**Five-axis top-entry take-out robot, 20 kg**

**Who and why**
- Moulding shops with presses of 600 to 1,300 t, buying from our catalogue. Today an operator climbs in for every large moulding.
- The robot stands on the fixed platen, reaches into the open mould from above, takes the part by suction and sets it down beside the press.

**Performance**
- Travel: 2,510 mm sideways, 1,415 mm along the press, 1,700 mm down.
- Payload 20 kg with gripper, its centre 100 mm from the tool face.
- The tool can face either mould half, and turn through 360° about its own axis.
- At least 1.1 m/s horizontally and 1.2 m/s vertically.
- Repeatability 0.1 mm.

**Limits**
- Length up to 4,000 mm, for the neighbouring press.
- Height up to 2,300 mm above the platen's top, for the crane.
- Mass up to 700 kg.
- Shop air at 5 to 40 °C, with plastic dust.

**Must fit**
- Platen: M20 holes on the 70 mm grid of EUROMAP 18.
- Press signals: EUROMAP 12.
- Our range's tool face: eight M6 on a 55 mm circle, 6 H7 pin hole.
- Supply: 220 V, 4.2 kVA; air at 0.5 to 0.6 MPa.

**Safety and upkeep**
- One fault must not defeat a stop. Power can be padlocked off.
- The arm stays up when power fails.
- No hand lubrication of guides and drives.

**Business**
- 300 a year.
- Works cost up to 11,000 dollars.
- We are machine builders in plate and sheet metal. Tooling money is 20,000 dollars in all. Two fitters with a 1 t crane do final assembly.

# The design

**What the job asks**

I estimate 139 kg for the carriage, 81 kg for the crosswise beam with its head, 23 kg for the first arm stage and 21 kg for the second with its wrist. With the payload, the sideways axis moves 284 kg and the crosswise axis 145 kg. The worst case is the arm fully forward, at the far end of the traverse. The hardest jolt comes when the crosswise axis brakes with the arm down in the mould.

**Three straight axes instead of a jointed arm**

The working space has a diagonal of √(2,510² + 1,415² + 1,700²) = 3,345 mm. A jointed arm at its edge needs about that reach, which puts heavy joints and a large moment on the platen. Three linear axes need only a beam to the side, a beam across it and a vertical arm.

A single vertical tube loses on height. Its guide blocks reach about 1,003 mm above the platen, and the tube must still fill them after dropping 1,700 mm. Its top would stand at 2,703 mm, against the limit of 2,300. So the arm has two stages of 850 mm each.

A motor on the second stage would add about 8.5 kg to the part that moves fastest, and another drive to the cost. An open HTD 8M belt runs round two idlers on the first stage instead. One run is clamped to the head and the other to the second stage, which therefore travels twice as far as the first.

**Pedestal and traverse beam**

The foot is 676 x 300 mm with ten 22 mm holes, 140 mm apart in rows 210 mm apart, which suits the grid. Two 7.9 mm cheeks with webs between them carry the beam out to x = 1,548 mm, so about 1 m of the carriage's path overhangs.

The beam is a steel box, 203 x 152 x 9.5 mm. A closed section is needed because the arm twists it. The payload's centre lies 1.97 m in front of the beam's middle, which gives 196 N x 1.97 m = 387 N m. With J = 4.4 x 10⁷ mm⁴ and 1,030 mm of overhang, the twist lowers the tool by about 0.2 mm.

Two size 30 rails with both sets of blocks on the front face don't fit: the flanged blocks are 90 mm wide and the face is 152 mm high. One rail lies on the front and one on top, with three blocks each. Rails and rack sit on pads welded to the beam and milled afterwards, since a straightened section is true only to about 1 mm.

**Racks, and one motor size for them**

A long belt stretches by an amount that changes with position, which works against the repeatability. Module 2 racks don't. Each reducer slides 3 mm in its seat to take out backlash.

All three linear axes have 1 kW motors and the same 36-tooth pinion, of 36 mm pitch radius. Traverse and crosswise each have a 9:1 reducer:

- Speed: 3,000/60/9 x 226 mm = 1,257 mm/s.
- Force: 3.18 N m x 9 x 0.94/0.036 m = 747 N rated, 2,244 N peak.
- Braking at peak: 7.9 m/s² for the traverse, so about 100 mm from full speed. Its switch trips 120 mm before the buffer.
- Crosswise: 15.5 m/s² and about 51 mm, with the switch 70 mm before the buffer.

The lift has 16:1, which gives 707 mm/s at the first stage and 1,414 mm/s at the tool. Through the belt, the second stage counts double: (23 + 2 x 41) x 9.81 = about 1,030 N. A 40 mm air cylinder with a 16 mm rod takes 1,056 mm² x 0.45 MPa = 475 N of it. The motor holds the other 555 N out of 1,329 N rated, and could still hold everything without air.

**Crosswise beam and arm**

These are 6063 aluminium extrusions with 2 mm of stock where rails and racks need milled seats. The crosswise beam is 140 x 143 mm. Twenty kilograms at 1,877 mm from the front blocks bend it by 196 x 1,877³/(3 x 69,000 x 1.48 x 10⁷) = 0.4 mm. The arm and payload alone pull up the rear blocks with (44 x 1.66 + 20 x 1.88) x 9.81/0.362 = 3.0 kN, so extra M10 bolts hold the saddle under those two.

The second stage is an 88 x 76 x 7 mm tube. Leads and air lines run down inside it.

**Wrist**

The payload's centre lies 217 mm from the flip axis, which asks 196 x 0.217 = 43 N m, or about 44 with the wrist's own weight. The size 20 strain wave unit gives 52 N m rated. This is the tightest drive. Its 400 W motor lies above the axis and drives it by a 1:1 belt, which avoids a motor sticking out in line with the gear. The spin axis has a 200 W motor in line and 24 N m, enough at rest for the payload 120 mm off its centre: 196 x 0.12 = 23.5 N m.

**How the pieces are made**

Casting patterns for pedestal and carriage would cut into the tooling money. I weld both from cut plate and grind or mill the seats after welding. Head, saddle and wrist are milled from 6061 plate, and covers, trays and flags are cut and bent from sheet. Tooling goes into three extrusion dies and two ABS mouldings: the beam's end caps and the wrist's cover.

Guides, racks, reducers, motors, cylinder, chains and valves are bought.

**Power, air and stopping**

One energy chain feeds the carriage, a second the crosswise beam, and a third arches over to the second stage. The drives ride in a box on the carriage, so motor cables needn't pass the longest chain.

The stop has two channels and two contactors in series. Lift, flip and spin have spring-applied brakes. A padlockable switch breaks both mains poles. That alone would leave the air on, so a padlockable valve before the filter regulator shuts off the supply and vents the line. Behind the check valve the tank and balance cylinder keep their pressure, so the tank's port block and the balance regulator's outlet each have a hand bleed valve, opened in that order. The arm is lowered or propped first, because its weight then hangs on the lift's brake alone. One pump oils all fourteen guide blocks and three racks.

**Assembly and service**

The pedestal and beam go up first, then the welded deck with its drive. Saddle, crosswise beam, control box and arm follow in that order, each built up on the bench; the beam slides into its guide blocks from behind. The heaviest group, pedestal with beam, is about 367 kg. The belt is tensioned by a jack screw in the first stage's cap.

**Check against the brief**

- Travel 2,510, 1,415 and 1,700 mm: met, with 30, 20 and 10 mm of overrun at each end of the three driven slides.
- Payload: held at rest, the flip with 18% in hand. A lift stop at peak force with the tool level would brake the tool at about 37 m/s², which asks 20 x (37 + 9.8) x 0.217 = 203 N m of the flip, against its peak of 107. So the controller starts and brakes the lift at no more than 12 m/s² at the tool, which asks 44 x (12 + 9.8)/9.8 = 98 N m with the wrist's own weight. The first stage then needs 707²/(2 x 6,000) = 42 mm to stop and its switch trips only 25 mm before the buffer, so the controller slows it by its encoder before the switch. A stop without mains, where the brake and the shorted windings set the rate, is to be tested with the tool level. The wrist's bearings are to be tested.
- Tool angles: met, 180° and 360°.
- Suction: two ejectors with vacuum switches are provided. Their hold on the part, also when power or air fails, must be worked out with the gripper.
- Speed: met, 1.26 m/s horizontally and 1.41 m/s vertically, against 1.1 and 1.2.
- Repeatability: to be tested. Picking up 20 kg lowers the tool by about 0.6 mm from the two beams alone, so positions must be taught under load. The reducers' 5 arcmin also leave 0.05 mm of play at each pinion, half of what is allowed, so the last approach must always come from the same side.
- Length: met, 3,600 mm of 4,000.
- Height: met, 2,035 mm at rest and 2,060 mm with the top buffer squeezed, of 2,300.
- Mass: not shown yet. The specification gives 585 kg and my estimated sum of the groups is 631 kg, against 700, so the first machine must be weighed.
- Platen: met, with holes for M20 screws two and three steps of 70 mm apart.
- Press signals: the 32-pole EUROMAP 12 socket is there; the exchange is to be tested on a press.
- Tool face: met, eight M6 on 55 mm and a 6 H7 pin hole.
- Supply: 220 V met; the motors total 3.6 kW at their shafts, so the draw with several axes moving is to be tested against 4.2 kVA; if it is higher, the controller must stagger the axes. Air: the cylinder is regulated to 0.45 MPa, which leaves only 0.05 MPa for losses at the lowest supply; to be tested.
- Heat and dust: to be tested. The control box has filtered air and the blocks have wipers, but the racks run open and need covers if dust cakes on them.
- Single-fault stop: missed for the vertical arm, which a broken belt or a failed lift brake can drop (see below). For the rest, two channels provided; to be tested.
- Padlocking: met, for the mains and for the air.
- Arm on power failure: left to the lift's brake, which without air must hold 1,030 x 0.036/16 = 2.3 N m at the motor. Its torque has yet to be specified, and the hold is to be tested.
- Lubrication: met, though the reservoir is filled up on the carriage.
- Crane: met, 367 kg of 1 t. Assembly by two fitters: to be tested.
- Volume: the processes suit 300 a year; capacity is to be tested.
- Works cost and tooling: not costed; both sums are due before release, against 11,000 and 20,000 dollars. Shared drives, the doubling belt and welded plate serve them.

One more weak spot remains. If the doubling belt breaks, the second stage can fall up to 870 mm onto its catch buffer, with about 350 J. Stopped in the buffer's 15 mm, that is 23 kN on average, so a larger buffer and the catch's screws must be calculated first, and then drop-tested. The second stage must also get a spring-applied clamp, open only while the drives have power, that grips a rod along the front of the first stage, so that neither a broken belt nor a failed lift brake drops it on someone underneath. With the lift brake gone and no air, the clamp has to hold the full 1,030 N. Its type, the room for it beside the lift chain, a feed that the contactors cut, and how far the arm drops before it bites still have to be worked out. The model doesn't have this clamp, and it must be in before the robot is released.

design.py (build123d, millimetres) builds the pieces and their assembly, and ends with product, the parts list, where each made piece names the folder of its shop programs. Its other words: bodies: what moves as one, the first standing still; joins: how the copies of a body hold; joints: a tree, each at 0 in the pose drawn; stops: copies that meet at the end of a range; couples: gears, screws, belts and cables; cables: drawn only; order: each copy with the way it comes from, and how far; show: about six seconds of the product at work; stands: false if it is held, hung or bolted down; mounted: what a wall, door or bench holds; slings: cloth or cord fast to two bodies; yearly: how many are made in a year; spec: the ratings, loads, sizes and flows of such a product; drives: what moves each axis; tools: tool points with their payload. Part 1 of 6:

FILE: design.py
"""Five-axis top-entry take-out robot for injection presses: 20 kg, strokes 2510 x 1415 x 1700.

x runs along the traverse beam from the middle of the foot, y back from the front rail's seat, z up from the platen.
"""
import math
from dataclasses import dataclass
from functools import cache

from build123d import *

# ---------------------------------------------------------------- stock and standards
SHEET, TRAY, CHASSIS = 1.52, 2.28, 4.76
PLATE_5, PLATE_6, PLATE_8, PLATE_13, PLATE_16, PLATE_19, PLATE_25 = 4.76, 6.35, 7.94, 12.7, 15.88, 19.05, 25.4
BEND_R = {SHEET: 2, TRAY: 2.5, CHASSIS: 5, PLATE_6: 8}
PITCH = {3: 0.5, 4: 0.7, 5: 0.8, 6: 1, 8: 1.25, 10: 1.5, 12: 1.75, 16: 2}
CLEARANCE = {3: 3.4, 4: 4.5, 5: 5.5, 6: 6.6, 8: 9, 10: 11, 12: 13.5, 16: 17.5}
COUNTERBORE = {4: 8, 5: 10, 6: 11, 8: 15, 10: 18}
CAP, BUTTON, SUNK = "ISO4762", "ISO7380", "ISO10642"
HEADS = {CAP: {3: (5.5, 3), 4: (7, 4), 5: (8.5, 5), 6: (10, 6), 8: (13, 8), 10: (16, 10), 16: (24, 16)},
         BUTTON: {3: (5.7, 1.65), 4: (7.6, 2.2), 5: (9.5, 2.75), 6: (10.5, 3.3), 8: (14, 4.4), 10: (17.5, 5.5)},
         SUNK: {6: (13.44, 3.72)}}
LEAD_IN, FACING, SEAT_STOCK = 0.5, 0.5, 2  # FACING is ground off the pedestal after welding; SEAT_STOCK is milled off a welded or extruded seat
DOWEL_D, DOWEL_L, PIN_D, PIN_L, DOWEL_FIT = 10, 20, 6, 16, 0.03  # a dowel's holes are reamed so much under, to hold it, or over, to slip on
CLOCK_PIN_D, CLOCK_PIN_L = 4, 10


@dataclass(frozen=True)
class Guide:
    """A profile rail and its ball block, to ISO 12090."""
    width: float
    height: float
    waist: float
    pitch: float
    screw: int
    hole: float
    head: float
    sink: float
    top: float
    gap: float
    block_w: float
    body_w: float
    flange: float
    block_l: float
    steel_l: float
    along: float
    across: float
    thread: int
    deep: float
    port: float


GUIDE_30 = Guide(28, 26, 20.5, 80, 8, 9, 14, 12, 42, 6, 90, 58, 16, 97.4, 70, 52, 72, 10, 16, 33.5)
GUIDE_25 = Guide(23, 22, 16.6, 60, 6, 7, 11, 9, 40, 5.5, 48, 48, 10, 104.6, 78.6, 50, 35, 6, 8, 34)
GUIDE_20 = Guide(20, 17.5, 14.6, 60, 5, 6, 9.5, 8.5, 30, 4.6, 44, 44, 8, 92.2, 65.2, 50, 32, 5, 7, 24)

# ---------------------------------------------------------------- axes
TRAVERSE_STROKE, CROSS_STROKE, STAGE_STROKE = 2510, 1415, 850
TRAVERSE_RANGE, CROSS_RANGE, STAGE_RANGE = ((start, start + stroke + 2 * overrun) for start, stroke, overrun in  # from buffer to buffer, with an overrun at each end of the stroke
                                            ((-60, TRAVERSE_STROKE, 30), (-20, CROSS_STROKE, 20), (-10, STAGE_STROKE, 10)))
TRAVERSE_BRAKING, CROSS_BRAKING, LIFT_BRAKING, BUFFER_SQUEEZE = 120, 70, 25, 15
FLIP_RANGE, SPIN_RANGE = 180, 360
PAYLOAD, LOAD_CENTRE = 20, 100  # kg, with its centre so far from the tool's face

# ---------------------------------------------------------------- servo drives, shared by the three linear axes
MODULE, PINION_TEETH, BACKLASH = 2, 36, 0.12
PINION_R, TOOTH_PITCH = MODULE * PINION_TEETH / 2, math.pi * MODULE
PINION_FACE, PINION_HUB_D, PINION_HUB_L, PINION_BORE = 24, 38, 6, 22
PINION_L = PINION_HUB_L + PINION_FACE
KEY_W, KEYWAY_TOP = 6, 13.8  # DIN 6885 on a 22 mm shaft
WASHER_D, WASHER_T, WASHER_RECESS = 30, 5, 32
SHOULDER = 20.5  # from the reducer's flange to the pinion's hub
PINION_OUT = SHOULDER + PINION_HUB_L + PINION_FACE / 2
REDUCER_D, REDUCER_NECK, REDUCER_NECK_L = 80, 70, 20  # planetary reducer for rack drives, frame 80; its neck carries the front taper roller bearing up to the pinion
REDUCER_FLANGE, REDUCER_HOLES, MESH_SETTING = (84, 124, 12), (56, 102), 3  # it slides toward the rack in its seat, to set the backlash
SHORT_REDUCER, LONG_REDUCER, TRAVEL_RATIO, LIFT_RATIO = 115, 137, 9, 16
MOTOR_TORQUE, MOTOR_PEAK, MOTOR_RPM, GEAR_EFFICIENCY = 3.18, 9.55, 3000, 0.94
RACK, SMALL_RACK, RACK_HOLE_PITCH = 24, 20, 20 * TOOTH_PITCH
RACK_HOLE_IN, RACK_SINK = {RACK: 9, SMALL_RACK: 7}, {RACK: 8, SMALL_RACK: 5.5}
BUFFER_D, BUFFER_L, BUFFER_STUD = 30, 25, 12
SWITCH_L, SWITCH_W, SWITCH_T, SWITCH_GAP, SWITCH_HOLES = 40, 20, 12, 3, [(-18, -5), (-18, 5)]
FITTING_D, FITTING_L, OIL_TUBE, OIL_HOLE = 10, 16, 4, 8
DISTRIBUTOR_SIZE, OUTLET_PITCH, OUTLETS = (100, 24, 20), 12, 6


@dataclass(frozen=True)
class Servo:
    """An AC servo motor's catalogue sizes."""
    flange: float
    length: float
    pilot: float
    circle: float
    screw: int
    shaft: float
    shaft_l: float
    key: float
    plugs: tuple


FLANGE_T, PLUG_W, PLUG_H = 10, 18, 14
TRAVEL_MOTOR = Servo(80, 144, 70, 90, 6, 19, 35, 6, (24, 126))
LIFT_MOTOR = Servo(80, 165, 70, 90, 6, 19, 35, 6, (75, 125))
FLIP_MOTOR = Servo(60, 118, 50, 70, 5, 14, 30, 5, (50, 78))
SPIN_MOTOR = Servo(60, 103, 50, 70, 5, 11, 30, 4, (24, 86))

# ---------------------------------------------------------------- pedestal
BEAM_W, BEAM_H, BEAM_WALL, BEAM_CORNER = 203.2, 152.4, 9.525, 19.05
PAD_BAR, PAD_T = 9.525, 6  # flat bar that is welded to the beam, and what is left of it under a seat
BEAM_Z, BEAM_Y = 353, PAD_T + BEAM_W / 2
BEAM_TOP, BEAM_BACK = BEAM_Z + BEAM_H, PAD_T + BEAM_W
FOOT_L, FOOT_W, FOOT_HOLE, FOOT_GRID = 676, 300, 22, (140, 210)  # M20 on the 70 mm grid of EUROMAP 18
PEDESTAL_W = 160
WEB_W = PEDESTAL_W - 2 * PLATE_8
FACED_19 = PLATE_19 - FACING
SEAT_Z = BEAM_Z - PAD_T - FACED_19
HEEL, TOE, NOTCH, CHIN, NOSE, NAPE = (-333, FACED_19), (331, FACED_19), (405, 135), (1518, 231), (1548, 266), (-148, SEAT_Z)
TOP_PLATE_X, TOP_PLATE_W = (-170, 1523), 194
BACK_WEB_IN, LEG_WEB_IN, BELLY_IN = 14, 32, 12
BACK_WEB_L, LEG_WEB_L, BELLY_L = 352, 360, 1118
NOSE_WEB_X, NOSE_WEB_H, RIB_X, RIB_H = 1503, 77, 900, 127
BEAM_BOLT_X, BEAM_BOLT_ROW, ACCESS_D = (-100, 250, 640, 1050, 1440), 40, 26
SOLE_PAD, SOLE_DOWEL_AT, DOWEL_SLOT, BEAM_DOWEL_OUT = (63.5, 130), 16, 6, 5  # one dowel stands in the first pad's round hole, the other in the last pad's slot

# ---------------------------------------------------------------- traverse beam
BEAM_X = (-490, 2850)
BEAM_L = BEAM_X[1] - BEAM_X[0]
BLOCK_SEAT_W = 94
RAIL_X, RAIL_HOLES, RAIL_END = -405, 40, 25
FRONT_RAIL_Z, TOP_RAIL_Y = 407, 35
PAD_LENGTHS, PAD_GAP, PAD_SHOULDER = 4, 1, 5  # the pad under a rail or the rack is laid in four lengths, which the mill takes
RAIL_PAD_W, RACK_PAD_W, RACK_PAD_BAR, RACK_SEAT_H = 34.925, 22.225, 25.4, 21
RACK_Y, RACK_TEETH = 112, 480  # the pitch line
RAIL_PAD_PITCH, RACK_PAD_PITCH = RAIL_HOLES * GUIDE_30.pitch / PAD_LENGTHS, RACK_TEETH * TOOTH_PITCH / PAD_LENGTHS
END_STOP_Y, END_STOP_W, END_STOP_H, END_STOP_L, END_STOP_SLOPE, END_STOP_EYE = 140, 88.9, 76.2, 63, 20, 59
END_STOP_WALL, END_STOP_GUSSET, END_STOP_FILLET = 38, 10, 7  # its back is hollowed, down to its sole, between two gussets
END_CAP_L, END_CAP_LAP, END_CAP_WALL, END_CAP_PLAY, END_CAP_DRAFT, END_CAP_LEAN, END_CAP_EDGE = 165, 35, 3.5, 2.5, 1, 7, 18
END_CAP_LIFT = 1.8  # its screws draw its floor up to the beam, and the play takes up the tube's tolerance
END_CAP_RIBS, END_CAP_RIB_PITCH, END_CAP_RIB_W, END_CAP_RIB_DEPTH, END_CAP_PANEL = 5, 27, 8, 1, (130, 56)
ZONE_FLAG_X, ZONE_FLAG_L, LIMIT_FLAG_L, LIMIT_FLAG_WEB, CROSS_FLAG_L = (354, 1165), 256, TRAVERSE_BRAKING + BUFFER_SQUEEZE, 70, CROSS_BRAKING + BUFFER_SQUEEZE
OUTSIDE_FLAG_X, OUTSIDE_FLAG_Y, OUTSIDE_FLAG_Z = (1300, 2340), 236, (492, 538)  # seen while the arm is beyond the press's side
FLAG_TOP, FLAG_FOOT, ZONE_LIP, LIMIT_LIP, FLAG_SETTING = 549, 455, -18, 28, 5  # every flag sits on slots, to set where its switch trips

# ---------------------------------------------------------------- carriage
BLOCK_X = (-246, -38, 170)
DECK_X, DECK_BACK, DECK_LUG = (-305, 212), 428, (-313, 278)  # the lug carries the box stand clear of the duct
DECK_Y = SEAT_STOCK - GUIDE_30.top
DECK_Z = BEAM_TOP + PAD_T + GUIDE_30.top - SEAT_STOCK
DECK_TOP = DECK_Z + PLATE_25
DECK_SEAT_Y = (TOP_RAIL_Y - BLOCK_SEAT_W / 2, RACK_Y + 3)  # the blocks' seat, carried on over the rack
DECK_WINDOW = ((80, 170), (220, 320))
DECK_RIB_H, DECK_RIB_MITRE, DECK_RIB_X, DECK_RIB_END, DECK_RIB_HOLE = 57.15, 45, (-203, 8), (326, 615), 16  # left and right of the saddle
TRAVERSE_LOCK_AT, CROSS_LOCK_AT = (-290, 110), (-120, 410)  # an M10 bolt here locks each slide for transport, when slings go round the beam
LIMIT_FLAG_X = [DECK_X[1] + SWITCH_T / 2 + end + side * (LIMIT_FLAG_L / 2 - BUFFER_SQUEEZE) for end, side in zip(TRAVERSE_RANGE, (1, -1))]
APRON_X, APRON_Z, APRON_Y = (-305, 225), 355, DECK_Y - PLATE_19
TRAVERSE_DRIVE = (110, RACK_Y + PINION_R)
COVER_X, COVER_BACK, COVER_Z, COVER_R = 32, 460, (557, 757), 25
CROSS_X, CROSS_W, CROSS_H, CROSS_RAIL_GAUGE = -120, 140, 143, 92
SADDLE_W, SADDLE_LAND, SADDLE_TOP = 144, 44, DECK_TOP + PLATE_19
SADDLE_SEAT = SADDLE_TOP - SEAT_STOCK
CROSS_BLOCK_Y = (12, 374)
CROSS_Z = SADDLE_SEAT + GUIDE_25.top
LEDGE_W, LEDGE_H = 20, 10
CROSS_RACK_X, CROSS_RACK_TEETH = CROSS_X + CROSS_W / 2 + RACK - MODULE, 248
CROSS_DRIVE = (CROSS_RACK_X + PINION_R, 380)
DRIVE_PLATE_TOP = CROSS_Z + LEDGE_H + RACK / 2 + PINION_OUT + 0.5
DRIVE_PLATE_X, DRIVE_PLATE_Y = (-46, 100), (-75, 64)
POST_W, POST_L, POST_WALL, POST_X = 50.8, 88.9, 6.35, 66
POST_H = DRIVE_PLATE_TOP - PLATE_25 - DECK_TOP
STOP_W, STOP_L, STOP_H, STOP_EYE, STOP_HOLES, SADDLE_STOP_Y = 40, 44, 34, 21, (24, 22), (DECK_Y, 390)
BAR, BAR_WALL = 38.1, 6.35  # square tube
TRAY_BEAM_X, TRAY_BEAM_Y, TRAY_PROP_Y, PROP_D = -207, (335, 1465), 900, 16
PUMP_AT, PUMP_BASE_H, PUMP_PLATE_W, PUMP_PLATE_Y = (170, 570), 96, 84, (372, 628)
CROSS_SWITCH_Y, SWITCH_LEAD_Z = (140, 246), DECK_Z + SWITCH_L + 18
RACK_OIL_AT, CROSS_OIL_AT, OIL_WAY_X, OIL_WAY_Y, RIB_OIL_Y = (185, RACK_Y), (CROSS_RACK_X, 311), (34, -246), -30, (100, 286)
DISTRIBUTOR_AT = ((100, 50), (-246, 65), (-66, 130))  # under the carriage's cover, left on the deck, and on the crosswise beam

# ---------------------------------------------------------------- control box
BOX_X, BOX_Y, BOX_Z, BOX_FRONT_R, BOX_REAR_R = (-180, -45), (284, 800), (792, 1020), 40, 200
BOX_FLOOR, BOX_WALL = BOX_Z[0] + CHASSIS, BOX_X[0] + CHASSIS
SHELF_Y, SHELF_END, STAND_FOOT_Y = (356, 760), -95, (285, 425)
STAND_LEG_X, STAND_LEG_Y = DECK_RIB_X[1] + PLATE_13 / 2, (495, 680)  # the stand's second leg, on the deck's right rib
BEACON_AT = (-112, 452)
ENTRY_Z, ENTRY_H, ENTRY_SLOTS, MOTOR_NOTCH_Y = 824, 26, ((376, 540), (592, 776)), (418, 496)
CONTROLLER_SIZE, CONTROLLER_AT = (105, 205, 125), (468, 932)
FAN, FAN_T, FAN_HOLES, FAN_WAY, AIR_FILTER_T, FIN_DEPTH = 120, 25, 105, 112, 11, 30  # it blows through the wall into the controller's fins
BOARD_L, BOARD_W, BOARD_T, BOARD_AT, STANDOFF_L = 150, 90, 1.6, (657, 918), 8
BOARD_HOLES = [(side * x, row * y) for x, y, sides in ((70, 40, (-1, 1)), (0, 22, (1,))) for side in sides for row in (-1, 1)]
SUPPLY_SIZE, SUPPLY_AT = (30, 129, 97), (-67, 660)
CONTACTOR_SIZE, CONTACTOR_AT = (45, 45, 57), ((-113, 622), (-113, 692))
FILTER_SIZE, FILTER_AT, MAINS_LEAD_Y = (60, 44, 40), (-105, 768), 762
RESISTOR_SIZE, RESISTOR_AT = (150, 60, 40), (588, 730)  # on the stand's second leg, away from the box
CABLE_GRIP_SIZE, CABLE_GRIP_AT = (24, 10, 15), (-144.5, 504)
ENTRY_BLOCK_SIZE, FLOOR_Z, SWITCH_LANES, PUMP_LANE = (12, 86, 57), BOX_FLOOR + 8, (451, 457), 482  # it closes the notch in the box's side
VENT, VENT_PITCH = (40, 90), 52  # the fan's air leaves behind the board, through a second filter
FOOT_T, FOOT_OUT = 3.5, 5.5  # the lugs of these units
CONTROLLER_LOW = CONTROLLER_AT[1] - CONTROLLER_SIZE[2] / 2 - 6  # its keyed sockets look down, at these (x, y)
CONTROLLER_PLUGS = {**{name: (-124, 388 + 20 * k) for k, name in enumerate(("lift power", "lift encoder", "flip power", "flip encoder", "spin power", "spin encoder", "pendant", "press"))},
                    **{name: (-92, 428 + 15 * k) for k, name in enumerate(("traverse encoder", "traverse power", "crosswise encoder", "crosswise power", "resistor"))}, "mains": (-96, 545)}
BOARD_ROW = 34  # the board's keyed plugs stand in two rows, at these (x, y) of its own
BOARD_PLUGS = {**{name: (x, -BOARD_ROW) for name, x in (("fan", -59), ("arm", -42), ("lift", -21), ("crosswise", -5), ("traverse", 11), ("pump", 25), ("stop", 46))},
               **{name: (x, BOARD_ROW) for name, x in (("controller", -38), ("beacon", -8), ("contactor 1", 9), ("contactor 2", 30), ("supply", 52))}}

# ---------------------------------------------------------------- vertical arm
ARM_Y = -233
STAGE_X, STAGE_W, STAGE_D, STAGE_Z = -100, 70, 64, (525, 1890)  # STAGE_X is the face that carries the second stage
STAGE_L, STAGE_BACK = STAGE_Z[1] - STAGE_Z[0], ARM_Y + STAGE_D / 2
HEAD_LEAD_X = -160
STAGE_WALL, STAGE_RAIL_WALL, STAGE_CORNER, STAGE_RIB = 6, 10, 10, 16
SHOULDER_W = 3  # what a rail or rack is pushed against, beside its milled seat
LIFT_RAIL_X, LIFT_RAIL_Z, LIFT_RAIL_HOLES, LIFT_RAIL_END = -51, 532, 23, 15
LIFT_BLOCK_Z, LIFT_RACK_TEETH = (620, 951), 154
LIFT_DRIVE = (STAGE_X + MODULE - PINION_R, 860)
ARM_RAIL_Z, ARM_RAIL_HOLES, ARM_RAIL_END, ARM_BLOCK_Z = 675, 19, 30, (1590, 1750)
ARM_RAIL_L = (ARM_RAIL_HOLES - 1) * GUIDE_20.pitch + 2 * ARM_RAIL_END
BLOCK_PLATE_T, BLOCK_PLATE_W, BLOCK_PLATE_BAR, BLOCK_PLATE_TOE, ARM_OIL_HOLE = 12.7, 44.45, 25.4, (11, 24.2), 18  # its toe lands on the catch's buffer
BLOCK_PLATE_Z, BLOCK_PLATE_ENDS = sum(ARM_BLOCK_Z) / 2, (-138, 120)  # its upper end clears the idler with the buffer squeezed
ARM_W, ARM_D, ARM_WALL, ARM_Z = 88, 76, 7, (420, 1835)
ARM_FACE = STAGE_X - GUIDE_20.top - BLOCK_PLATE_T
ARM_X, ARM_L, ARM_FRONT = ARM_FACE - ARM_W / 2, ARM_Z[1] - ARM_Z[0], ARM_Y - ARM_D / 2
IDLER_Z, IDLER_TEETH, BELT_PITCH, BELT_W, BELT_BACK, BELT_LAND, BELT_TOOTH = (564, 1860), 26, 8, 20, 1.55, 0.69, 3.2  # HTD 8M
IDLER_R, BELT_X = IDLER_TEETH * BELT_PITCH / (2 * math.pi), (STAGE_X + ARM_FACE) / 2
BEARING_BORE, BEARING_OD, BEARING_W, AXLE_FOOT = 15, 32, 9, 12  # 6002-2RS
AXLE_WASHER_BORE, AXLE_WASHER_D, AXLE_WASHER_T = 10.5, 20, 4  # between the screw's head and the inner ring
CIRCLIP_T, CIRCLIP_GROOVE, CIRCLIP_SLOT = 1.2, 33.7, 1.3  # DIN 472, 32
TENSION_BLOCK, JACK_AT, TENSION_TRAVEL = (39, 25.4, 28.575), 30, 8
JAW_W, JAW_L, JAW_T, JAW_TEETH, JAW_ROOM, JAW_SCREWS = 40, 58, 9, 7, 0.3, (29, 40)
HEAD_CLAMP_Z, HEAD_JAW_PITCH, HEAD_CLAMP_W, HEAD_CLAMP_FOOT = 712, 8 * BELT_PITCH, 66, 12  # a jaw for each end of the belt
ARM_CLAMP_Z, ARM_CLAMP_W, ARM_CLAMP_T = 1648, 72, 6
VALVE_BASE_Z, WINDOW_Z, WINDOW = (1292, 1470), 1345, (52, 34)
ARM_FLAG_AT, ARM_FLAG, ARM_SWITCH_Z = (-193, 577.5), (22, 31, 55), 575  # seen while the second stage is up
BRACKET_Y, BRACKET_TOP, BRACKET_KNEE, BRACKET_LIP, BRACKET_SEAM = -420, 1750, 1385, 18, 52
TIE_MOUNT, TIE_MOUNTS_AT = (12, 12, 6), ((-384, 1451), (-384, 1390), (-345, 1411), (-345, 1361))
PANEL_Z, PANEL_W, PANEL_H, GAUGE_PITCH, GAUGE_BODY = 810, 80, 162, 62, 31
LEAD_HOLE_Z, LEAD_Z, LEAD_HOLE, AIR_PORT_Z = 520, 528, (26, 44), 495
LAYER = 4.8  # from a chain's middle to its power or its signal layer

# ---------------------------------------------------------------- crosswise beam and head
HEAD_Y = STAGE_BACK + GUIDE_25.top
HEAD_BACK = HEAD_Y + PLATE_25
HEAD_Z = (STAGE_Z[0] + BUFFER_L - STAGE_RANGE[0], STAGE_Z[1] - BUFFER_L - STAGE_RANGE[1])
HEAD_REBATE, HEAD_REBATE_AT, HEAD_REBATE_R = 10, (-143, 941), 7  # it sets the lift chain back from the second stage
OILER_D, OILER_L, OILER_Z, HEAD_OIL_Z = 15, 24, 956, (812, 830)
BUFFER_AT = (18, HEAD_Y + PLATE_25 / 2 - ARM_Y)  # on the first stage's end plates
CROSS_TAIL, CROSS_SLOPE = 1900, 38
CROSS_L, CROSS_TOP = CROSS_TAIL - HEAD_BACK, CROSS_Z + CROSS_H
CROSS_WALLS = (12, 6, 12)  # sides, top, bottom
CROSS_RAIL_Y, CROSS_RAIL_HOLES, CROSS_RAIL_END = -82, 33, 26
CHEEK_L, CHEEK_Z, CHEEK_KNEE, CHEEK_HOLE_AT, CHEEK_HOLE = 104, (652, 920), 790, (52, 713), 24
CYLINDER_AT, CYLINDER_D, CYLINDER_BORE, CYLINDER_L, CYLINDER_NOSE, ROD_D = (14, -190), 45, 40, 985, 30, 16
CYLINDER_BRACKET_Z, CYLINDER_BRACKET_W, FLOAT_JOINT_L, CYLINDER_PORT = (600, 760), 68, 36, 18
TANK_AT, TANK_D, TANK_L, TANK_FEET_Y = (-250, 191), 76, 256, (115, 245)
PORT_BLOCK, REGULATOR_Y, REGULATOR_W, REGULATOR_STUD = (30, 54, 30), 36, 50, 13.16  # G1/4
CYLINDER_CAP = 25
PISTON_DOWN = CYLINDER_CAP + BUFFER_SQUEEZE - STAGE_RANGE[0]  # from the cylinder's top: its stroke spans the lift's range and the squeeze of both buffers

# ---------------------------------------------------------------- energy chains
CHAIN_W, CHAIN_H, CHAIN_WALL, CHAIN_END_L, CHAIN_END_T, CHAIN_END_HOLES = 78, 32, 1.5, 36, 4, 50
CHAIN_PIN_D, CHAIN_PIN_AT, CHAIN_COMB = 10, 12, (8, 3, 13, 5)  # the comb's slots: length, width, pitch, count
TRAVERSE_CHAIN_Y, TRAVERSE_CHAIN_R, TRAVERSE_CHAIN_X = 285, 75, (1255, -147, 1350)  # fixed end, moving end, loop
TRAVERSE_CHAIN_Z = DECK_Z - BAR - CHAIN_H / 2 - 2 * TRAVERSE_CHAIN_R
TRAVERSE_TRAY_X = (1200, 2640)
CROSS_CHAIN_X, CROSS_CHAIN_R, CROSS_CHAIN_Y = -258, 62, (376, 1070, 1155)
CROSS_CHAIN_Z, CROSS_TRAY_X, CROSS_TRAY_Y = DECK_TOP + TRAY + CHAIN_H / 2, (-303, -194), (332, 1200)
DUCT_Y = (-25, CROSS_CHAIN_Y[1])
LIFT_CHAIN_Z = (1520, 981, 1902)  # end on the arm, end on the head, loop
LIFT_CHAIN_Y = (BRACKET_Y + TRAY + CHAIN_H / 2, HEAD_Y + HEAD_REBATE - CHAIN_H / 2)
LIFT_CHAIN_R = (LIFT_CHAIN_Y[1] - LIFT_CHAIN_Y[0]) / 2

# ---------------------------------------------------------------- wrist
FLIP_Z, FLIP_MOTOR_Z = 140, 330
PLUG_BLOCK_H, PLUG_SPIGOT_H, PLUG_PLAY, PLUG_WAY = 40, 45, 0.2, 44
PLUG_POCKET = (68, 48, 28)  # room for a hand at the flip motor's plugs, open toward the hood's end
FRAME_X, FRAME_R, FRAME_CROWN_Z, FRAME_TAB = ARM_FACE + PLATE_19, (50, 40), 351, 60
COLLAR_W, COLLAR_Z = 75, (262, 379)  # the frame is twice as deep round the motor's window
ZERO_PIN_R, ZERO_EAR = 43, 8  # a 6 mm pin through yoke and frame gives the flip's zero
MOTOR_WINDOW, MOTOR_PLATE, MOTOR_SLOTS = (62, 68), (62, 106), (44, 85)
PULLEY_TEETH, PULLEY_PITCH, PULLEY_L, PULLEY_MIDDLE, WRIST_BELT_W, WRIST_BELT_X = 24, 5, 28, 18, 15, -94  # HTD 5M
OVAL_X, OVAL_GAP, OVAL_WALL, OVAL_DRAFT, OVAL_EDGE = (-140, -71.5), 2, 2.5, 1.5, 9
OVAL_SCREWS_AT, OVAL_NOTCH_Z = [(y, z) for y in (-32, 32) for z in (210, 262)], (160, 262, 330)
HOOD_END, HOOD_Z, HOOD_SEAM = -244, (235, 419), 16
WAVE_RATIO = 100


@dataclass(frozen=True)
class Wave:
    """A strain wave gear unit with its crossed roller output bearing."""
    flange: float
    circle: float
    screws: int
    screw: int
    body: float
    length: float
    output: float
    output_circle: float
    output_screws: int
    output_screw: int
    teeth_d: float
    pin: tuple


FLIP_GEAR = Wave(93, 82, 8, 5, 72, 29, 54, 36, 8, 6, 50.8, (46, 22.5))
SPIN_GEAR = Wave(79, 71, 6, 4, 63, 27, 46, 27, 6, 5, 43.2, (38, 30))
FLIP_FACE, FLIP_COVER, FLIP_JOURNAL = FRAME_X - FLIP_GEAR.length, (60, 8.5), (12, 21)  # the input shaft runs in a bearing in the back cover and one in the output
SPIN_X, YOKE_REACH, YOKE_R, SPIN_PLATE_R, SPIN_SEAT, SPIN_PILOT, SPIN_WAY = -202, 49, 34, 42, 3.5, 60, 40
SPIN_PLATE_Y = ARM_Y - YOKE_REACH
SPIN_GEAR_Y = SPIN_PLATE_Y - PLATE_16 - FLANGE_T
FLANGE_D, FLANGE_L, FLANGE_RECESS, FLANGE_SPIGOT, TOOL_CIRCLE = 68, 15, (40, 3), (9.98, 3), 55  # eight M6 on 55, the series' tool face, with a 6 H7 pin hole as in ISO 9409-1
TOOL_Y = SPIN_GEAR_Y - SPIN_GEAR.length - FLANGE_L

# ---------------------------------------------------------------- supplies at the pedestal
PEDESTAL_BACK = BEAM_Y + PEDESTAL_W / 2
JUNCTION_AT, JUNCTION_SIZE = (760, 254), (400, 134.5, 136)
JUNCTION_IN, JUNCTION_LOW, JUNCTION_END = PEDESTAL_BACK + SHEET, JUNCTION_AT[1] - JUNCTION_SIZE[2] / 2, JUNCTION_AT[0] + JUNCTION_SIZE[0] / 2
LID_PILLAR_L, LID_PILLAR_GRID, LID_LIP, LID_PLAY, GASKET_W, GASKET_T = 135, (370, 104), 16, 2.5, 8, 3
LID_Y = JUNCTION_IN + LID_PILLAR_L
SOCKET_AT = {"mains": (850, 268), "press": (750, 278), "pendant": (900, 245), "fence": (668, 285)}  # they look down, out of the drip
PRESS_SOCKET_SIZE, PRESS_SOCKET_WAY, PRESS_SOCKET_HOLES = (102, 56, 26), (78, 44), (92, 42)  # the 32-pole bulkhead housing of EUROMAP 12
SOCKET_THREAD, GLAND_THREAD, BUTTON_THREAD, SOCKET_IN = 25, 20, 22, 22
GLAND_AT = {"mains": (290, 272), "stop": (290, 236), "press": (245, 272), "pendant": (245, 236)}
STOP_BUTTON_AT, SAFETY_RELAY_X, SAFETY_RELAY_SIZE = (700, 262), 620, (45, 99, 114)
MAIN_SWITCH_AT, MAIN_SWITCH_W, MAIN_SWITCH_IN, MAIN_SWITCH_PLATE, MAIN_SWITCH_HOLES = (866, 274), 44, 56, 64, 54  # in the box's top
EARTH_AT, LID_EARTH_AT, BOX_EARTH_AT, LUG_T = (868, 216), (800, 300), (745, 858), 2.5
PRESS_BOARD_X, PRESS_BOARD_L, PRESS_BOARD_W, PRESS_BOARD_ROW = 750, 170, 104, 43
PRESS_BOARD_HOLES = [(x, row * y) for x, y in ((-80, 47), (0, 32), (80, 47)) for row in (-1, 1)]
PRESS_BOARD_PLUGS = {**{name: (x, PRESS_BOARD_ROW) for name, x in (("fence", -66), ("press out", -34), ("press in", 14), ("pendant", 60))},
                     **{name: (x, -PRESS_BOARD_ROW) for name, x in (("safety relay", -54), ("button", -24.5), ("stop", 0), ("controller", 43))}}
AIR_UNIT_AT = (432, 236, 175)

# ================================================================ places
WAYS = {"+x": (1, 0, 0), "-x": (-1, 0, 0), "+y": (0, 1, 0), "-y": (0, -1, 0), "+z": (0, 0, 1), "-z": (0, 0, -1)}
LOW, HIGH, CORNER = (Align.CENTER, Align.CENTER, Align.MIN), (Align.CENTER, Align.CENTER, Align.MAX), (Align.MIN,) * 3


def place(origin, z="+z", x=None):
    """A piece's origin, and the ways that its own z and x point."""
    return Location(Plane(origin, x_dir=WAYS[x or ("+y" if z[1] == "x" else "+x")], z_dir=WAYS[z]))


def facing(way, level, points):
    """Places on the plane at `level` that looks that way; points give the other two coordinates."""
    k = "xyz".index(way[1])
    return [place((*p[:k], level, *p[k:]), way) for p in points]


def within(parents, z, points, flip=False):
    """The same points at height z in each of several pieces."""
    return [parent * Pos(x, y, z) * Rot(180 * flip, 0, 0) for parent in parents for x, y in points]


def grid(across, up, at=(0, 0)):
    return [(at[0] + i * across / 2, at[1] + j * up / 2) for i in (-1, 1) for j in (-1, 1)]


def ring(diameter, count, start=0):
    return [(diameter / 2 * math.cos(a), diameter / 2 * math.sin(a)) for a in (math.radians(start + 360 * k / count) for k in range(count))]


def web_place(a, b, inset, start):
    """A web that follows the cheek's edge from a to b, `inset` to its left, beginning `start` along it."""
    along = Vector(b[0] - a[0], 0, b[1] - a[1]).normalized()
    left = Vector(-along.Z, 0, along.X)
    return Location(Plane(Vector(a[0], BEAM_Y, a[1]) + along * start + left * inset, x_dir=along, z_dir=left))


def rail_holes(guide, count, end):
    return [(end + k * guide.pitch, 0) for k in range(count)]


def rack_holes(size, teeth):
    return [((k + 0.5) * RACK_HOLE_PITCH, MODULE + RACK_HOLE_IN[size] - size) for k in range(int(teeth * TOOTH_PITCH / RACK_HOLE_PITCH + 0.3))]


def oil_port(guide):
    return place((guide.block_l / 2, 0, guide.port), "+x")


def gap_at(teeth):
    """From a rack's start to the middle of the gap that the pinion stands in."""
    return (teeth + 0.5) * TOOTH_PITCH


FOOT = place((0, BEAM_Y, 0))
CHEEKS = [place((0, y, 0), "-y") for y in (PEDESTAL_BACK - PEDESTAL_W + PLATE_8, PEDESTAL_BACK)]
BACK_WEB, LEG_WEB, BELLY = web_place(NAPE, HEEL, BACK_WEB_IN, -6), web_place(TOE, NOTCH, LEG_WEB_IN, -19), web_place(NOTCH, CHIN, BELLY_IN, -20)
NOSE_WEB, RIB = (place((x, BEAM_Y, SEAT_Z), "+x", "-z") for x in (NOSE_WEB_X, RIB_X))
TOP_PLATE = place((0, BEAM_Y, SEAT_Z))
BEAM = place((BEAM_X[0], BEAM_Y, BEAM_Z + BEAM_H / 2))
TRAVERSE_RAILS = [place((RAIL_X, 0, FRONT_RAIL_Z), "-y"), place((RAIL_X, TOP_RAIL_Y, BEAM_TOP + PAD_T))]
RAIL_PADS = [rail * Pos(RAIL_END - GUIDE_30.pitch / 2 + k * RAIL_PAD_PITCH, -GUIDE_30.width / 2, -PAD_T) for rail in TRAVERSE_RAILS for k in range(PAD_LENGTHS)]
FRONT_BLOCKS, TOP_BLOCKS = ([rail * Pos(x - RAIL_X, 0, 0) * Rot(0, 0, turn) for x, turn in zip(BLOCK_X, turns)]  # a block's oil port is at its own +x end
                            for rail, turns in zip(TRAVERSE_RAILS, ((180, 0, 180), (180, 0, 0))))
TRAVERSE_RACK = place((TRAVERSE_DRIVE[0] - gap_at(60), RACK_Y, BEAM_TOP + RACK_SEAT_H))
RACK_PADS = [TRAVERSE_RACK * Pos(k * RACK_PAD_PITCH, MODULE - RACK, -RACK_SEAT_H) for k in range(PAD_LENGTHS)]
SOLE_PADS = facing("-z", BEAM_Z, [(x, BEAM_Y) for x in BEAM_BOLT_X])
END_STOPS = [place((DECK_X[0] + TRAVERSE_RANGE[0] - BUFFER_L, END_STOP_Y, BEAM_TOP), x="-x"), place((DECK_X[1] + TRAVERSE_RANGE[1] + BUFFER_L, END_STOP_Y, BEAM_TOP))]
END_CAPS = [place((x, BEAM_Y, BEAM_Z + BEAM_H / 2 + END_CAP_LIFT), *ways) for x, ways in ((BEAM_X[0] + END_CAP_LAP, ("-x", "-y")), (BEAM_X[1] - END_CAP_LAP, ("+x", "+y")))]
ZONE_FLAGS, LIMIT_FLAGS, (OUTSIDE_FLAG,) = ([place((x, BEAM_BACK, FLAG_FOOT)) for x in xs] for xs in (ZONE_FLAG_X, LIMIT_FLAG_X, [sum(OUTSIDE_FLAG_X) / 2]))
TRAVERSE_TRAY = place((TRAVERSE_TRAY_X[0], BEAM_BACK, TRAVERSE_CHAIN_Z - CHAIN_H / 2 - TRAY))
JUNCTION, JUNCTION_LID = (place((JUNCTION_AT[0], y, JUNCTION_AT[1]), "+y") for y in (PEDESTAL_BACK, LID_Y))
JUNCTION_ENDS = [place((x, PEDESTAL_BACK, JUNCTION_AT[1]), "+x") for x in (JUNCTION_END - JUNCTION_SIZE[0], JUNCTION_END - SHEET)]
LID_PILLARS = within([JUNCTION], SHEET, grid(*LID_PILLAR_GRID))
SOCKETS = {name: place((*at, JUNCTION_LOW), "-z") for name, at in SOCKET_AT.items()}
GLANDS, (STOP_BUTTON,) = facing("+x", JUNCTION_END, GLAND_AT.values()), facing("+y", LID_Y + SHEET, [STOP_BUTTON_AT])
SAFETY_RELAY, PRESS_BOARD_SEAT = facing("+y", JUNCTION_IN, [(x, JUNCTION_AT[1]) for x in (SAFETY_RELAY_X, PRESS_BOARD_X)])
PRESS_BOARD, PRESS_STANDOFFS = PRESS_BOARD_SEAT * Pos(0, 0, STANDOFF_L), within([PRESS_BOARD_SEAT], 0, PRESS_BOARD_HOLES)
MAIN_SWITCH = place((*MAIN_SWITCH_AT, JUNCTION_LOW + JUNCTION_SIZE[2]))
AIR_UNIT = place(AIR_UNIT_AT)

DECK, APRON, SADDLE = place((0, 0, DECK_Z)), place((0, DECK_Y, FRONT_RAIL_Z), "-y"), place((CROSS_X, 0, DECK_TOP))
DECK_RIBS = [place((x, DECK_Y, DECK_TOP)) for x in DECK_RIB_X]
DRIVES = [place((*TRAVERSE_DRIVE, DECK_TOP), "-z", "-y"), place((*CROSS_DRIVE, DRIVE_PLATE_TOP), "-z", "-x"), place((LIFT_DRIVE[0], HEAD_BACK, LIFT_DRIVE[1]), "-y")]
MOTORS = [drive * Pos(0, 0, -length) for drive, length in zip(DRIVES, (SHORT_REDUCER, SHORT_REDUCER, LONG_REDUCER))]
PINIONS = [drive * Pos(0, 0, SHOULDER) for drive in DRIVES]
DRIVE_PLATE, POST = place((*CROSS_DRIVE, DRIVE_PLATE_TOP - PLATE_25)), place((CROSS_DRIVE[0] + POST_X + 4, CROSS_DRIVE[1], DECK_TOP))
COVER, COVER_LID = place((DECK_X[1], APRON_Y, COVER_Z[0])), place((DECK_X[1], APRON_Y, COVER_Z[1] - SHEET))
CROSS_BLOCKS = [place((CROSS_X + side * CROSS_RAIL_GAUGE / 2, y, CROSS_Z), "-z", way) for side in (-1, 1) for y, way in zip(CROSS_BLOCK_Y, ("+y", "-y"))]
SADDLE_STOPS = [place((CROSS_X, y, SADDLE_TOP), x=way) for y, way in zip(SADDLE_STOP_Y, ("+y", "-y"))]
BEAM_STOPS = [place((CROSS_X, y + end + side * BUFFER_L, CROSS_Z), "-z", way) for y, end, side, way in zip(SADDLE_STOP_Y, CROSS_RANGE, (-1, 1), ("-y", "+y"))]
TRAY_BEAM = place((TRAY_BEAM_X, TRAY_BEAM_Y[0], DECK_Z - BAR / 2))
HANGER = place((TRAVERSE_CHAIN_X[1] - CHAIN_END_L / 2, TRAVERSE_CHAIN_Y, DECK_Z - BAR / 2))
CROSS_TRAY, TRAY_PROP = place((CROSS_TRAY_X[0], CROSS_TRAY_Y[0], DECK_TOP)), place((TRAY_BEAM_X, TRAY_PROP_Y, DECK_Z))
PUMP, PUMP_PLATE = place((*PUMP_AT, DECK_Z)), place((*PUMP_AT, DECK_Z - PLATE_5))
DISTRIBUTORS = [place((*at, z), x=way) for at, z, way in zip(DISTRIBUTOR_AT, (DECK_TOP, DECK_TOP, CROSS_TOP), ("+x", "+y", "+y"))]
OIL_OUTLETS = [within([at], DISTRIBUTOR_SIZE[2], [((k - (OUTLETS - 1) / 2) * OUTLET_PITCH, 0) for k in range(OUTLETS)]) for at in DISTRIBUTORS]
STAND, BOX = place((DECK_LUG[0], 0, DECK_Z)), place((BOX_X[0], BOX_Y[0], BOX_Z[0]))
BOX_SIDE = BOX * place((BOX_X[1] - BOX_X[0] - SHEET, 0, 0), "+x")
CONTROLLER, BOARD_SEAT = facing("+x", BOX_WALL, (CONTROLLER_AT, BOARD_AT))
BOX_FAN, BOX_VENT = facing("-x", BOX_X[0], (CONTROLLER_AT, BOARD_AT))
AIR_FILTERS = [BOX_FAN * Pos(0, 0, FAN_T), BOX_VENT]
BOARD, RESISTOR = BOARD_SEAT * Pos(0, 0, STANDOFF_L), place((STAND_LEG_X + PLATE_6, *RESISTOR_AT), "+x")
SUPPLY, MAINS_FILTER, *CONTACTORS = (place((*at, BOX_FLOOR)) for at in (SUPPLY_AT, FILTER_AT, *CONTACTOR_AT))
BEACON = place((*BEACON_AT, BOX_Z[1]))

CROSS_BEAM = place((CROSS_X, HEAD_BACK, CROSS_Z))
CROSS_RAILS = [place((CROSS_X + side * CROSS_RAIL_GAUGE / 2, CROSS_RAIL_Y, CROSS_Z), "-z", "+y") for side in (-1, 1)]
CROSS_RACK = place((CROSS_RACK_X, CROSS_DRIVE[1] + gap_at(239), CROSS_Z + LEDGE_H), x="-y")
TAIL_COVER = place((CROSS_X, CROSS_TAIL - CROSS_H / 2 * math.tan(math.radians(CROSS_SLOPE)), CROSS_Z + CROSS_H / 2), "+y") * Rot(CROSS_SLOPE, 0, 0)
DUCT = place((CROSS_X - CROSS_W / 2, DUCT_Y[0], CROSS_CHAIN_Z + 2 * CROSS_CHAIN_R - CHAIN_H / 2 - TRAY))
CROSS_FLAGS = [place((CROSS_X + CROSS_W / 2 + 4, y + end + side * (CROSS_FLAG_L / 2 - BUFFER_SQUEEZE), CROSS_Z)) for y, end, side in zip(CROSS_SWITCH_Y, CROSS_RANGE, (1, -1))]
HEAD = place((0, HEAD_BACK, HEAD_Z[0]), "-y")
HEAD_CHEEKS = [place((x, HEAD_BACK, CHEEK_Z[0]), "+x") for x in (CROSS_X - CROSS_W / 2 - PLATE_16, CROSS_X + CROSS_W / 2)]
CYLINDER_BRACKETS = [place((*CYLINDER_AT, z)) for z in CYLINDER_BRACKET_Z]
CYLINDER, FLOAT_JOINT = CYLINDER_BRACKETS[0] * Pos(0, 0, PLATE_13), place((*CYLINDER_AT, STAGE_Z[0]))
TANK = place((*TANK_AT, CROSS_TOP))
PORT_Z = CROSS_TOP + 4 + TANK_D / 2
REGULATOR = place((TANK_AT[0], REGULATOR_Y, PORT_Z + PORT_BLOCK[2] / 2))
LIFT_BLOCKS = [place((LIFT_RAIL_X, STAGE_BACK, z), "+y", way) for z, way in zip(LIFT_BLOCK_Z, ("+z", "-z"))]
OILER = place((STAGE_X - OILER_D / 2, HEAD_Y, OILER_Z), "-y")
LIFT_RACK_TOP = LIFT_DRIVE[1] + gap_at(144)
LIFT_SWITCH_Z = [round(z) for z in (LIFT_RACK_TOP - LIFT_RACK_TEETH * TOOTH_PITCH - STAGE_RANGE[0] - LIFT_BRAKING, LIFT_RACK_TOP - STAGE_RANGE[1] + LIFT_BRAKING)]  # the rack's ends leave them
SWITCHES = {"zone": place((DECK_X[1], BEAM_BACK - 10, DECK_Z), "+x", "-z"), "traverse": place((DECK_X[1], BEAM_BACK + 17, DECK_Z), "+x", "-z"),
            "outside": place((HANGER.position.X - BAR / 2, OUTSIDE_FLAG_Y + SWITCH_GAP, HANGER.position.Z), "-x", "-y"),
            **{f"crosswise {n}": place((CROSS_X + SADDLE_W / 2, y, SADDLE_SEAT)) for n, y in enumerate(CROSS_SWITCH_Y, 1)},
            **{f"lift {n}": place((STAGE_X - 2, HEAD_Y, z), "-y") for n, z in enumerate(LIFT_SWITCH_Z, 1)},
            "arm up": place((ARM_FLAG_AT[0] + SWITCH_GAP, HEAD_Y, ARM_SWITCH_Z), "-y", "-x")}
HEAD_LEADS = {"lift 1": (HEAD_LEAD_X, LIFT_SWITCH_Z[0]), "lift 2": (HEAD_LEAD_X, LIFT_SWITCH_Z[1]), "arm up": (ARM_FLAG_AT[0] + SWITCH_GAP + SWITCH_L + 18, ARM_SWITCH_Z)}  # where the head's switches' leads pass it

STAGE = place((STAGE_X, ARM_Y, STAGE_Z[0]))
STAGE_FOOT, STAGE_CAP = STAGE * Pos(0, 0, -PLATE_13), STAGE * Pos(0, 0, STAGE_L)
LIFT_RAIL, ARM_RAIL = place((LIFT_RAIL_X, STAGE_BACK, LIFT_RAIL_Z), "+y", "+z"), place((STAGE_X, ARM_Y, ARM_RAIL_Z), "-x", "+z")
LIFT_RACK = place((STAGE_X + MODULE, STAGE_BACK + STAGE_RIB, LIFT_RACK_TOP), "+y", "-z")
CATCH = place((STAGE_X, ARM_Y, BLOCK_PLATE_Z + BLOCK_PLATE_ENDS[0] - STAGE_RANGE[1] - BUFFER_L), "-x", "-z")  # it stops the second stage, also without its belt
STOP_BLOCKS = [*SADDLE_STOPS, *BEAM_STOPS, CATCH]
AXLES = [place((STAGE_X, ARM_Y, z), "-x", "+z") for z in IDLER_Z]
IDLERS = [axle * Pos(0, 0, STAGE_X - BELT_X) for axle in AXLES]
BEARINGS = [axle * Pos(0, 0, AXLE_FOOT + k * BEARING_W) for axle in AXLES for k in (0, 1)]
AXLE_WASHERS = [axle * Pos(0, 0, AXLE_FOOT + 2 * BEARING_W) for axle in AXLES]
TENSION_BLOCKS = [place((STAGE_X + STAGE_RAIL_WALL, ARM_Y, z)) for z in IDLER_Z]
HEAD_CLAMP, ARM_CLAMP = (place((BELT_X, ARM_Y + side * (IDLER_R + BELT_BACK), z), way) for side, z, way in ((1, HEAD_CLAMP_Z, "+y"), (-1, ARM_CLAMP_Z, "-y")))
JAWS = [clamp * Pos(0, side * HEAD_JAW_PITCH / 2, -BELT_LAND - BELT_BACK) for clamp, side in ((HEAD_CLAMP, -1), (ARM_CLAMP, 0), (HEAD_CLAMP, 1))]
HEAD_CLAMP_T = HEAD_Y - ARM_Y - IDLER_R - BELT_BACK
ARM_CLAMP_STEP = ARM_D / 2 - IDLER_R - BELT_BACK
BUFFERS = [*(stop * place((0, 0, END_STOP_EYE), "-x") for stop in END_STOPS), *(stop * place((0, 0, STOP_EYE), "-x") for stop in BEAM_STOPS),
           STAGE * Pos(*BUFFER_AT, 0), STAGE * place((*BUFFER_AT, STAGE_L), "-z"), CATCH * place((0, 0, STOP_EYE), "-x")]

ARM = place((ARM_X, ARM_Y, ARM_Z[0]))
ARM_BLOCKS = [place((STAGE_X, ARM_Y, z), "-x", way) for z, way in zip(ARM_BLOCK_Z, ("+z", "-z"))]
BLOCK_PLATE = place((ARM_FACE, ARM_Y, BLOCK_PLATE_Z), "+x", "+z")

ARM_FLAG_SEAT = place((ARM_FLAG_AT[0], ARM_Y + ARM_D / 2, ARM_FLAG_AT[1]))
TIE_MOUNTS = [seat for way, side in (("+x", -1), ("-x", 1)) for seat in facing(way, ARM_X + side * (ARM_W / 2 - TRAY), TIE_MOUNTS_AT)]
VALVE_BASE, CHAIN_BRACKET = place((ARM_X, ARM_FRONT, VALVE_BASE_Z[0]), "-y"), place((ARM_X, BRACKET_Y, VALVE_BASE_Z[0]))
VALVES = VALVE_BASE * Pos(0, 142, PLATE_19)
PANEL = place((ARM_X, ARM_FRONT, PANEL_Z), "-y")
GAUGES = [PANEL * Pos(0, side * GAUGE_PITCH / 2, PLATE_5) for side in (-1, 1)]
AIR_PORTS = facing("+y", ARM_Y + ARM_D / 2, [(ARM_X + x, AIR_PORT_Z) for x in (-20, 20)])
FRAME, OVAL = (place((x, ARM_Y, FLIP_Z), "+x") for x in (ARM_FACE, OVAL_X[0]))
FLIP_SERVO, FLIP_UNIT = place((FRAME_X, ARM_Y, FLIP_MOTOR_Z), "+x"), place((FRAME_X, ARM_Y, FLIP_Z), "-x")
PULLEYS = [place((WRIST_BELT_X - PULLEY_MIDDLE, ARM_Y, FLIP_MOTOR_Z), "+x"), place((WRIST_BELT_X + PULLEY_MIDDLE, ARM_Y, FLIP_Z), "-x")]
WRIST_BELT, HOOD = place((WRIST_BELT_X, ARM_Y, FLIP_Z), "+x", "+z"), place((ARM_FACE, ARM_Y, HOOD_Z[0]))
YOKE, SPIN_PLATE = place((FLIP_FACE, ARM_Y, FLIP_Z), "-x", "-y"), place((SPIN_X, SPIN_PLATE_Y, FLIP_Z), "-y")
SPIN_SERVO, SPIN_UNIT = SPIN_PLATE * Rot(0, 0, 90), place((SPIN_X, SPIN_GEAR_Y, FLIP_Z), "-y")
TOOL_FLANGE = SPIN_UNIT * Pos(0, 0, SPIN_GEAR.length)

# A chain's x runs toward its loop and its y from the first run to the second; an end bracket's x points away from the chain.
TRAVERSE_CHAIN = place((TRAVERSE_CHAIN_X[2], TRAVERSE_CHAIN_Y, TRAVERSE_CHAIN_Z + TRAVERSE_CHAIN_R), "-y")
CROSS_CHAIN = place((CROSS_CHAIN_X, CROSS_CHAIN_Y[2], CROSS_CHAIN_Z + CROSS_CHAIN_R), "+x", "+y")
LIFT_CHAIN = place((ARM_X, sum(LIFT_CHAIN_Y) / 2, LIFT_CHAIN_Z[2]), "-x", "+z")
CHAIN_ENDS = [place((TRAVERSE_CHAIN_X[0], TRAVERSE_CHAIN_Y, TRAVERSE_CHAIN_Z - CHAIN_H / 2), x="-x"), place((TRAVERSE_CHAIN_X[1], TRAVERSE_CHAIN_Y, DECK_Z - BAR), "-z", "-x"),
              place((CROSS_CHAIN_X, CROSS_CHAIN_Y[0], DECK_TOP + TRAY), x="-y"), place((CROSS_CHAIN_X, CROSS_CHAIN_Y[1], DUCT.position.Z + TRAY), x="-y"),
              place((ARM_X, HEAD_Y + HEAD_REBATE, LIFT_CHAIN_Z[1]), "-y", "-z"), place((ARM_X, BRACKET_Y + TRAY, LIFT_CHAIN_Z[0]), "+y", "-z")]
SET_SCREW = place((0, FLIP_MOTOR.shaft / 2 + 5, 4), "+y")
OIL_FITTINGS = [at * oil_port(guide) for guide, blocks in ((GUIDE_30, FRONT_BLOCKS + TOP_BLOCKS), (GUIDE_25, CROSS_BLOCKS + LIFT_BLOCKS), (GUIDE_20, ARM_BLOCKS)) for at in blocks]
BEAM_DOWELS = facing("+z", BEAM_Z - PAD_T, [(BEAM_BOLT_X[0] - SOLE_DOWEL_AT, BEAM_Y), (BEAM_BOLT_X[-1] + SOLE_DOWEL_AT, BEAM_Y)])
STOP_DOWELS = within(STOP_BLOCKS, 0, [(STOP_L / 2, 0)])
CLOCK_PINS = within([FLIP_UNIT], FLIP_GEAR.length, ring(FLIP_GEAR.pin[0], 1, FLIP_GEAR.pin[1])) + within([SPIN_UNIT], SPIN_GEAR.length, ring(SPIN_GEAR.pin[0], 1, SPIN_GEAR.pin[1]))
ZERO_HOLES, (TOOL_PIN,) = [place((x, ARM_Y, FLIP_Z + ZERO_PIN_R), "-x") for x in (FLIP_FACE - PLATE_16, ARM_FACE)], within([TOOL_FLANGE], FLANGE_L, [(0, TOOL_CIRCLE / 2)])
SADDLE_DOWELS = facing("+z", DECK_TOP, [(CROSS_X, y) for y in (105, 275)])
ACCESS_HOLES = facing("+z", BEAM_TOP, [(x, BEAM_Y + side * BEAM_BOLT_ROW) for x in BEAM_BOLT_X for side in (-1, 1)])
CLAMP_PINS = within([ARM_CLAMP], ARM_CLAMP_STEP, [(-42, -8), (-42, 8)])
FRAME_PINS = facing("+x", ARM_FACE, [(ARM_Y, ARM_Z[0] - PLUG_BLOCK_H / 2 + z) for z in (-11, 11)])
YOKE_PINS = facing("-y", SPIN_PLATE_Y, [(FLIP_FACE - PLATE_16 / 2, FLIP_Z + z) for z in (-12, 12)])
STANDOFFS = within([BOARD_SEAT], 0, BOARD_HOLES)
BRACKET_CHEEKS = [place((ARM_X + x, BRACKET_Y, VALVE_BASE_Z[0]), "+x", "+y") for x in (-ARM_W / 2, ARM_W / 2 - TRAY)]
HOOD_SIDES = [place((ARM_FACE, ARM_Y + y, HOOD_Z[0]), "-y") for y in (-ARM_D / 2, ARM_D / 2 + SHEET)]
EARTH_STUDS = {"pedestal": facing("+y", JUNCTION_IN, [EARTH_AT])[0], "junction lid": facing("-y", LID_Y, [LID_EARTH_AT])[0],
               "chassis": place((BOX_WALL, *BOX_EARTH_AT), "+x"), "chassis top": place((BOX_WALL, 586, 1000), "+x"), "box cover": place((-128, 588, BOX_Z[1] - SHEET), "-z"),
               "deck": place((-284, 285, DECK_TOP)), "crosswise beam": place((-168, 180, CROSS_TOP)),
               "head": place((-168, -22, CROSS_TOP)), "second stage": place((-154, ARM_FRONT - PLATE_19, 1396), "-y")}
ENTRIES = [place((BOX_X[0], sum(ys) / 2, ENTRY_Z + 4), "-x", "+y") for ys in ENTRY_SLOTS]
ENTRY_LEADS = [[(CONTROLLER_PLUGS[name][1], d) for name, d in zip(CONTROLLER_PLUGS, (8, 6, 7, 6, 7, 6, 8, 9))],  # each lead's y and diameter
               [*((BOARD_AT[0] + BOARD_PLUGS[name][0] + aside, d) for name, d, asides in (("fan", 4, [0]), ("arm", 7, [0]), ("lift", 4, [-5, 0, 5]), ("crosswise", 4, [-2.5, 2.5]), ("traverse", 4, [5]), ("stop", 7, [0]))
                  for aside in asides), (MAINS_LEAD_Y, 11)]]
ENTRY_BLOCK = place((BOX_X[1] - SHEET - 1 - ENTRY_BLOCK_SIZE[0] / 2, sum(MOTOR_NOTCH_Y) / 2, BOX_FLOOR))
BLOCK_LEADS = [*((CONTROLLER_PLUGS[name][1], ENTRY_Z, d) for name, d in (("traverse encoder", 6), ("traverse power", 8), ("crosswise encoder", 6), ("resistor", 6))),  # each lead's y, z and diameter
               (CONTROLLER_PLUGS["crosswise power"][1], MOTORS[1].position.Z + TRAVEL_MOTOR.plugs[0], 8), *((y, FLOOR_Z, 4) for y in SWITCH_LANES), (PUMP_LANE, FLOOR_Z, 5)]
LEAD_GROMMET, CABLE_GRIP = place((ARM_X - ARM_W / 2, ARM_Y, LEAD_HOLE_Z), "-x", "+y"), place((*CABLE_GRIP_AT, BOX_FLOOR))
PILLARS = within([FRAME], PLATE_19, [(y, z - FLIP_Z) for y, z in OVAL_SCREWS_AT])
PILLAR_L = OVAL_X[1] - OVAL_WALL - FRAME_X


# ================================================================ screws: each set gives its holes to the pieces on both sides
@dataclass(frozen=True)
class Screws:
    """Screws of one size. A seat lies under a head and looks away from the shank; grip is what the screw passes before its thread."""
    name: str
    standard: str
    d: int
    length: int
    grip: float
    seats: list

    def placed(self):
        return [seat * make_screw(self.standard, self.d, self.length) for seat in self.seats]


def rail_screws(name, guide, length, rails, count, end):
    grip = guide.height - guide.sink
    return Screws(name, CAP, guide.screw, length, grip, within(rails, grip, rail_holes(guide, count, end)))


def block_screws(name, guide, length, grip, blocks):
    return Screws(name, CAP, guide.thread, length, grip, within(blocks, guide.top + grip, grid(guide.along, guide.across)))


def rack_screws(name, size, d, length, rack, teeth):
    grip = size - RACK_SINK[size]
    return Screws(name, CAP, d, length, grip, within([rack], grip, rack_holes(size, teeth)))


def motor_screws(name, motor, length, places):
    return Screws(name, CAP, motor.screw, length, FLANGE_T, within(places, -FLANGE_T, ring(motor.circle, 4, 45), flip=True))


def lugs(size, along):
    """The two screw holes of a unit that stands on lugs, along its x (0) or y (1)."""
    return [(side * (size[0] / 2 + FOOT_OUT), 0) if along == 0 else (0, side * (size[1] / 2 + FOOT_OUT)) for side in (-1, 1)]


STAGE_PORTS = [(x, y) for x in (8, STAGE_W - 8) for y in (8 - STAGE_D / 2, STAGE_D / 2 - 8)]
END_CAP_SEAT = BEAM_H / 2 + END_CAP_PLAY + END_CAP_WALL - 0.2
CONTROLLER_HOLES = grid(CONTROLLER_SIZE[1] - 14, CONTROLLER_SIZE[2] + 2 * FOOT_OUT)
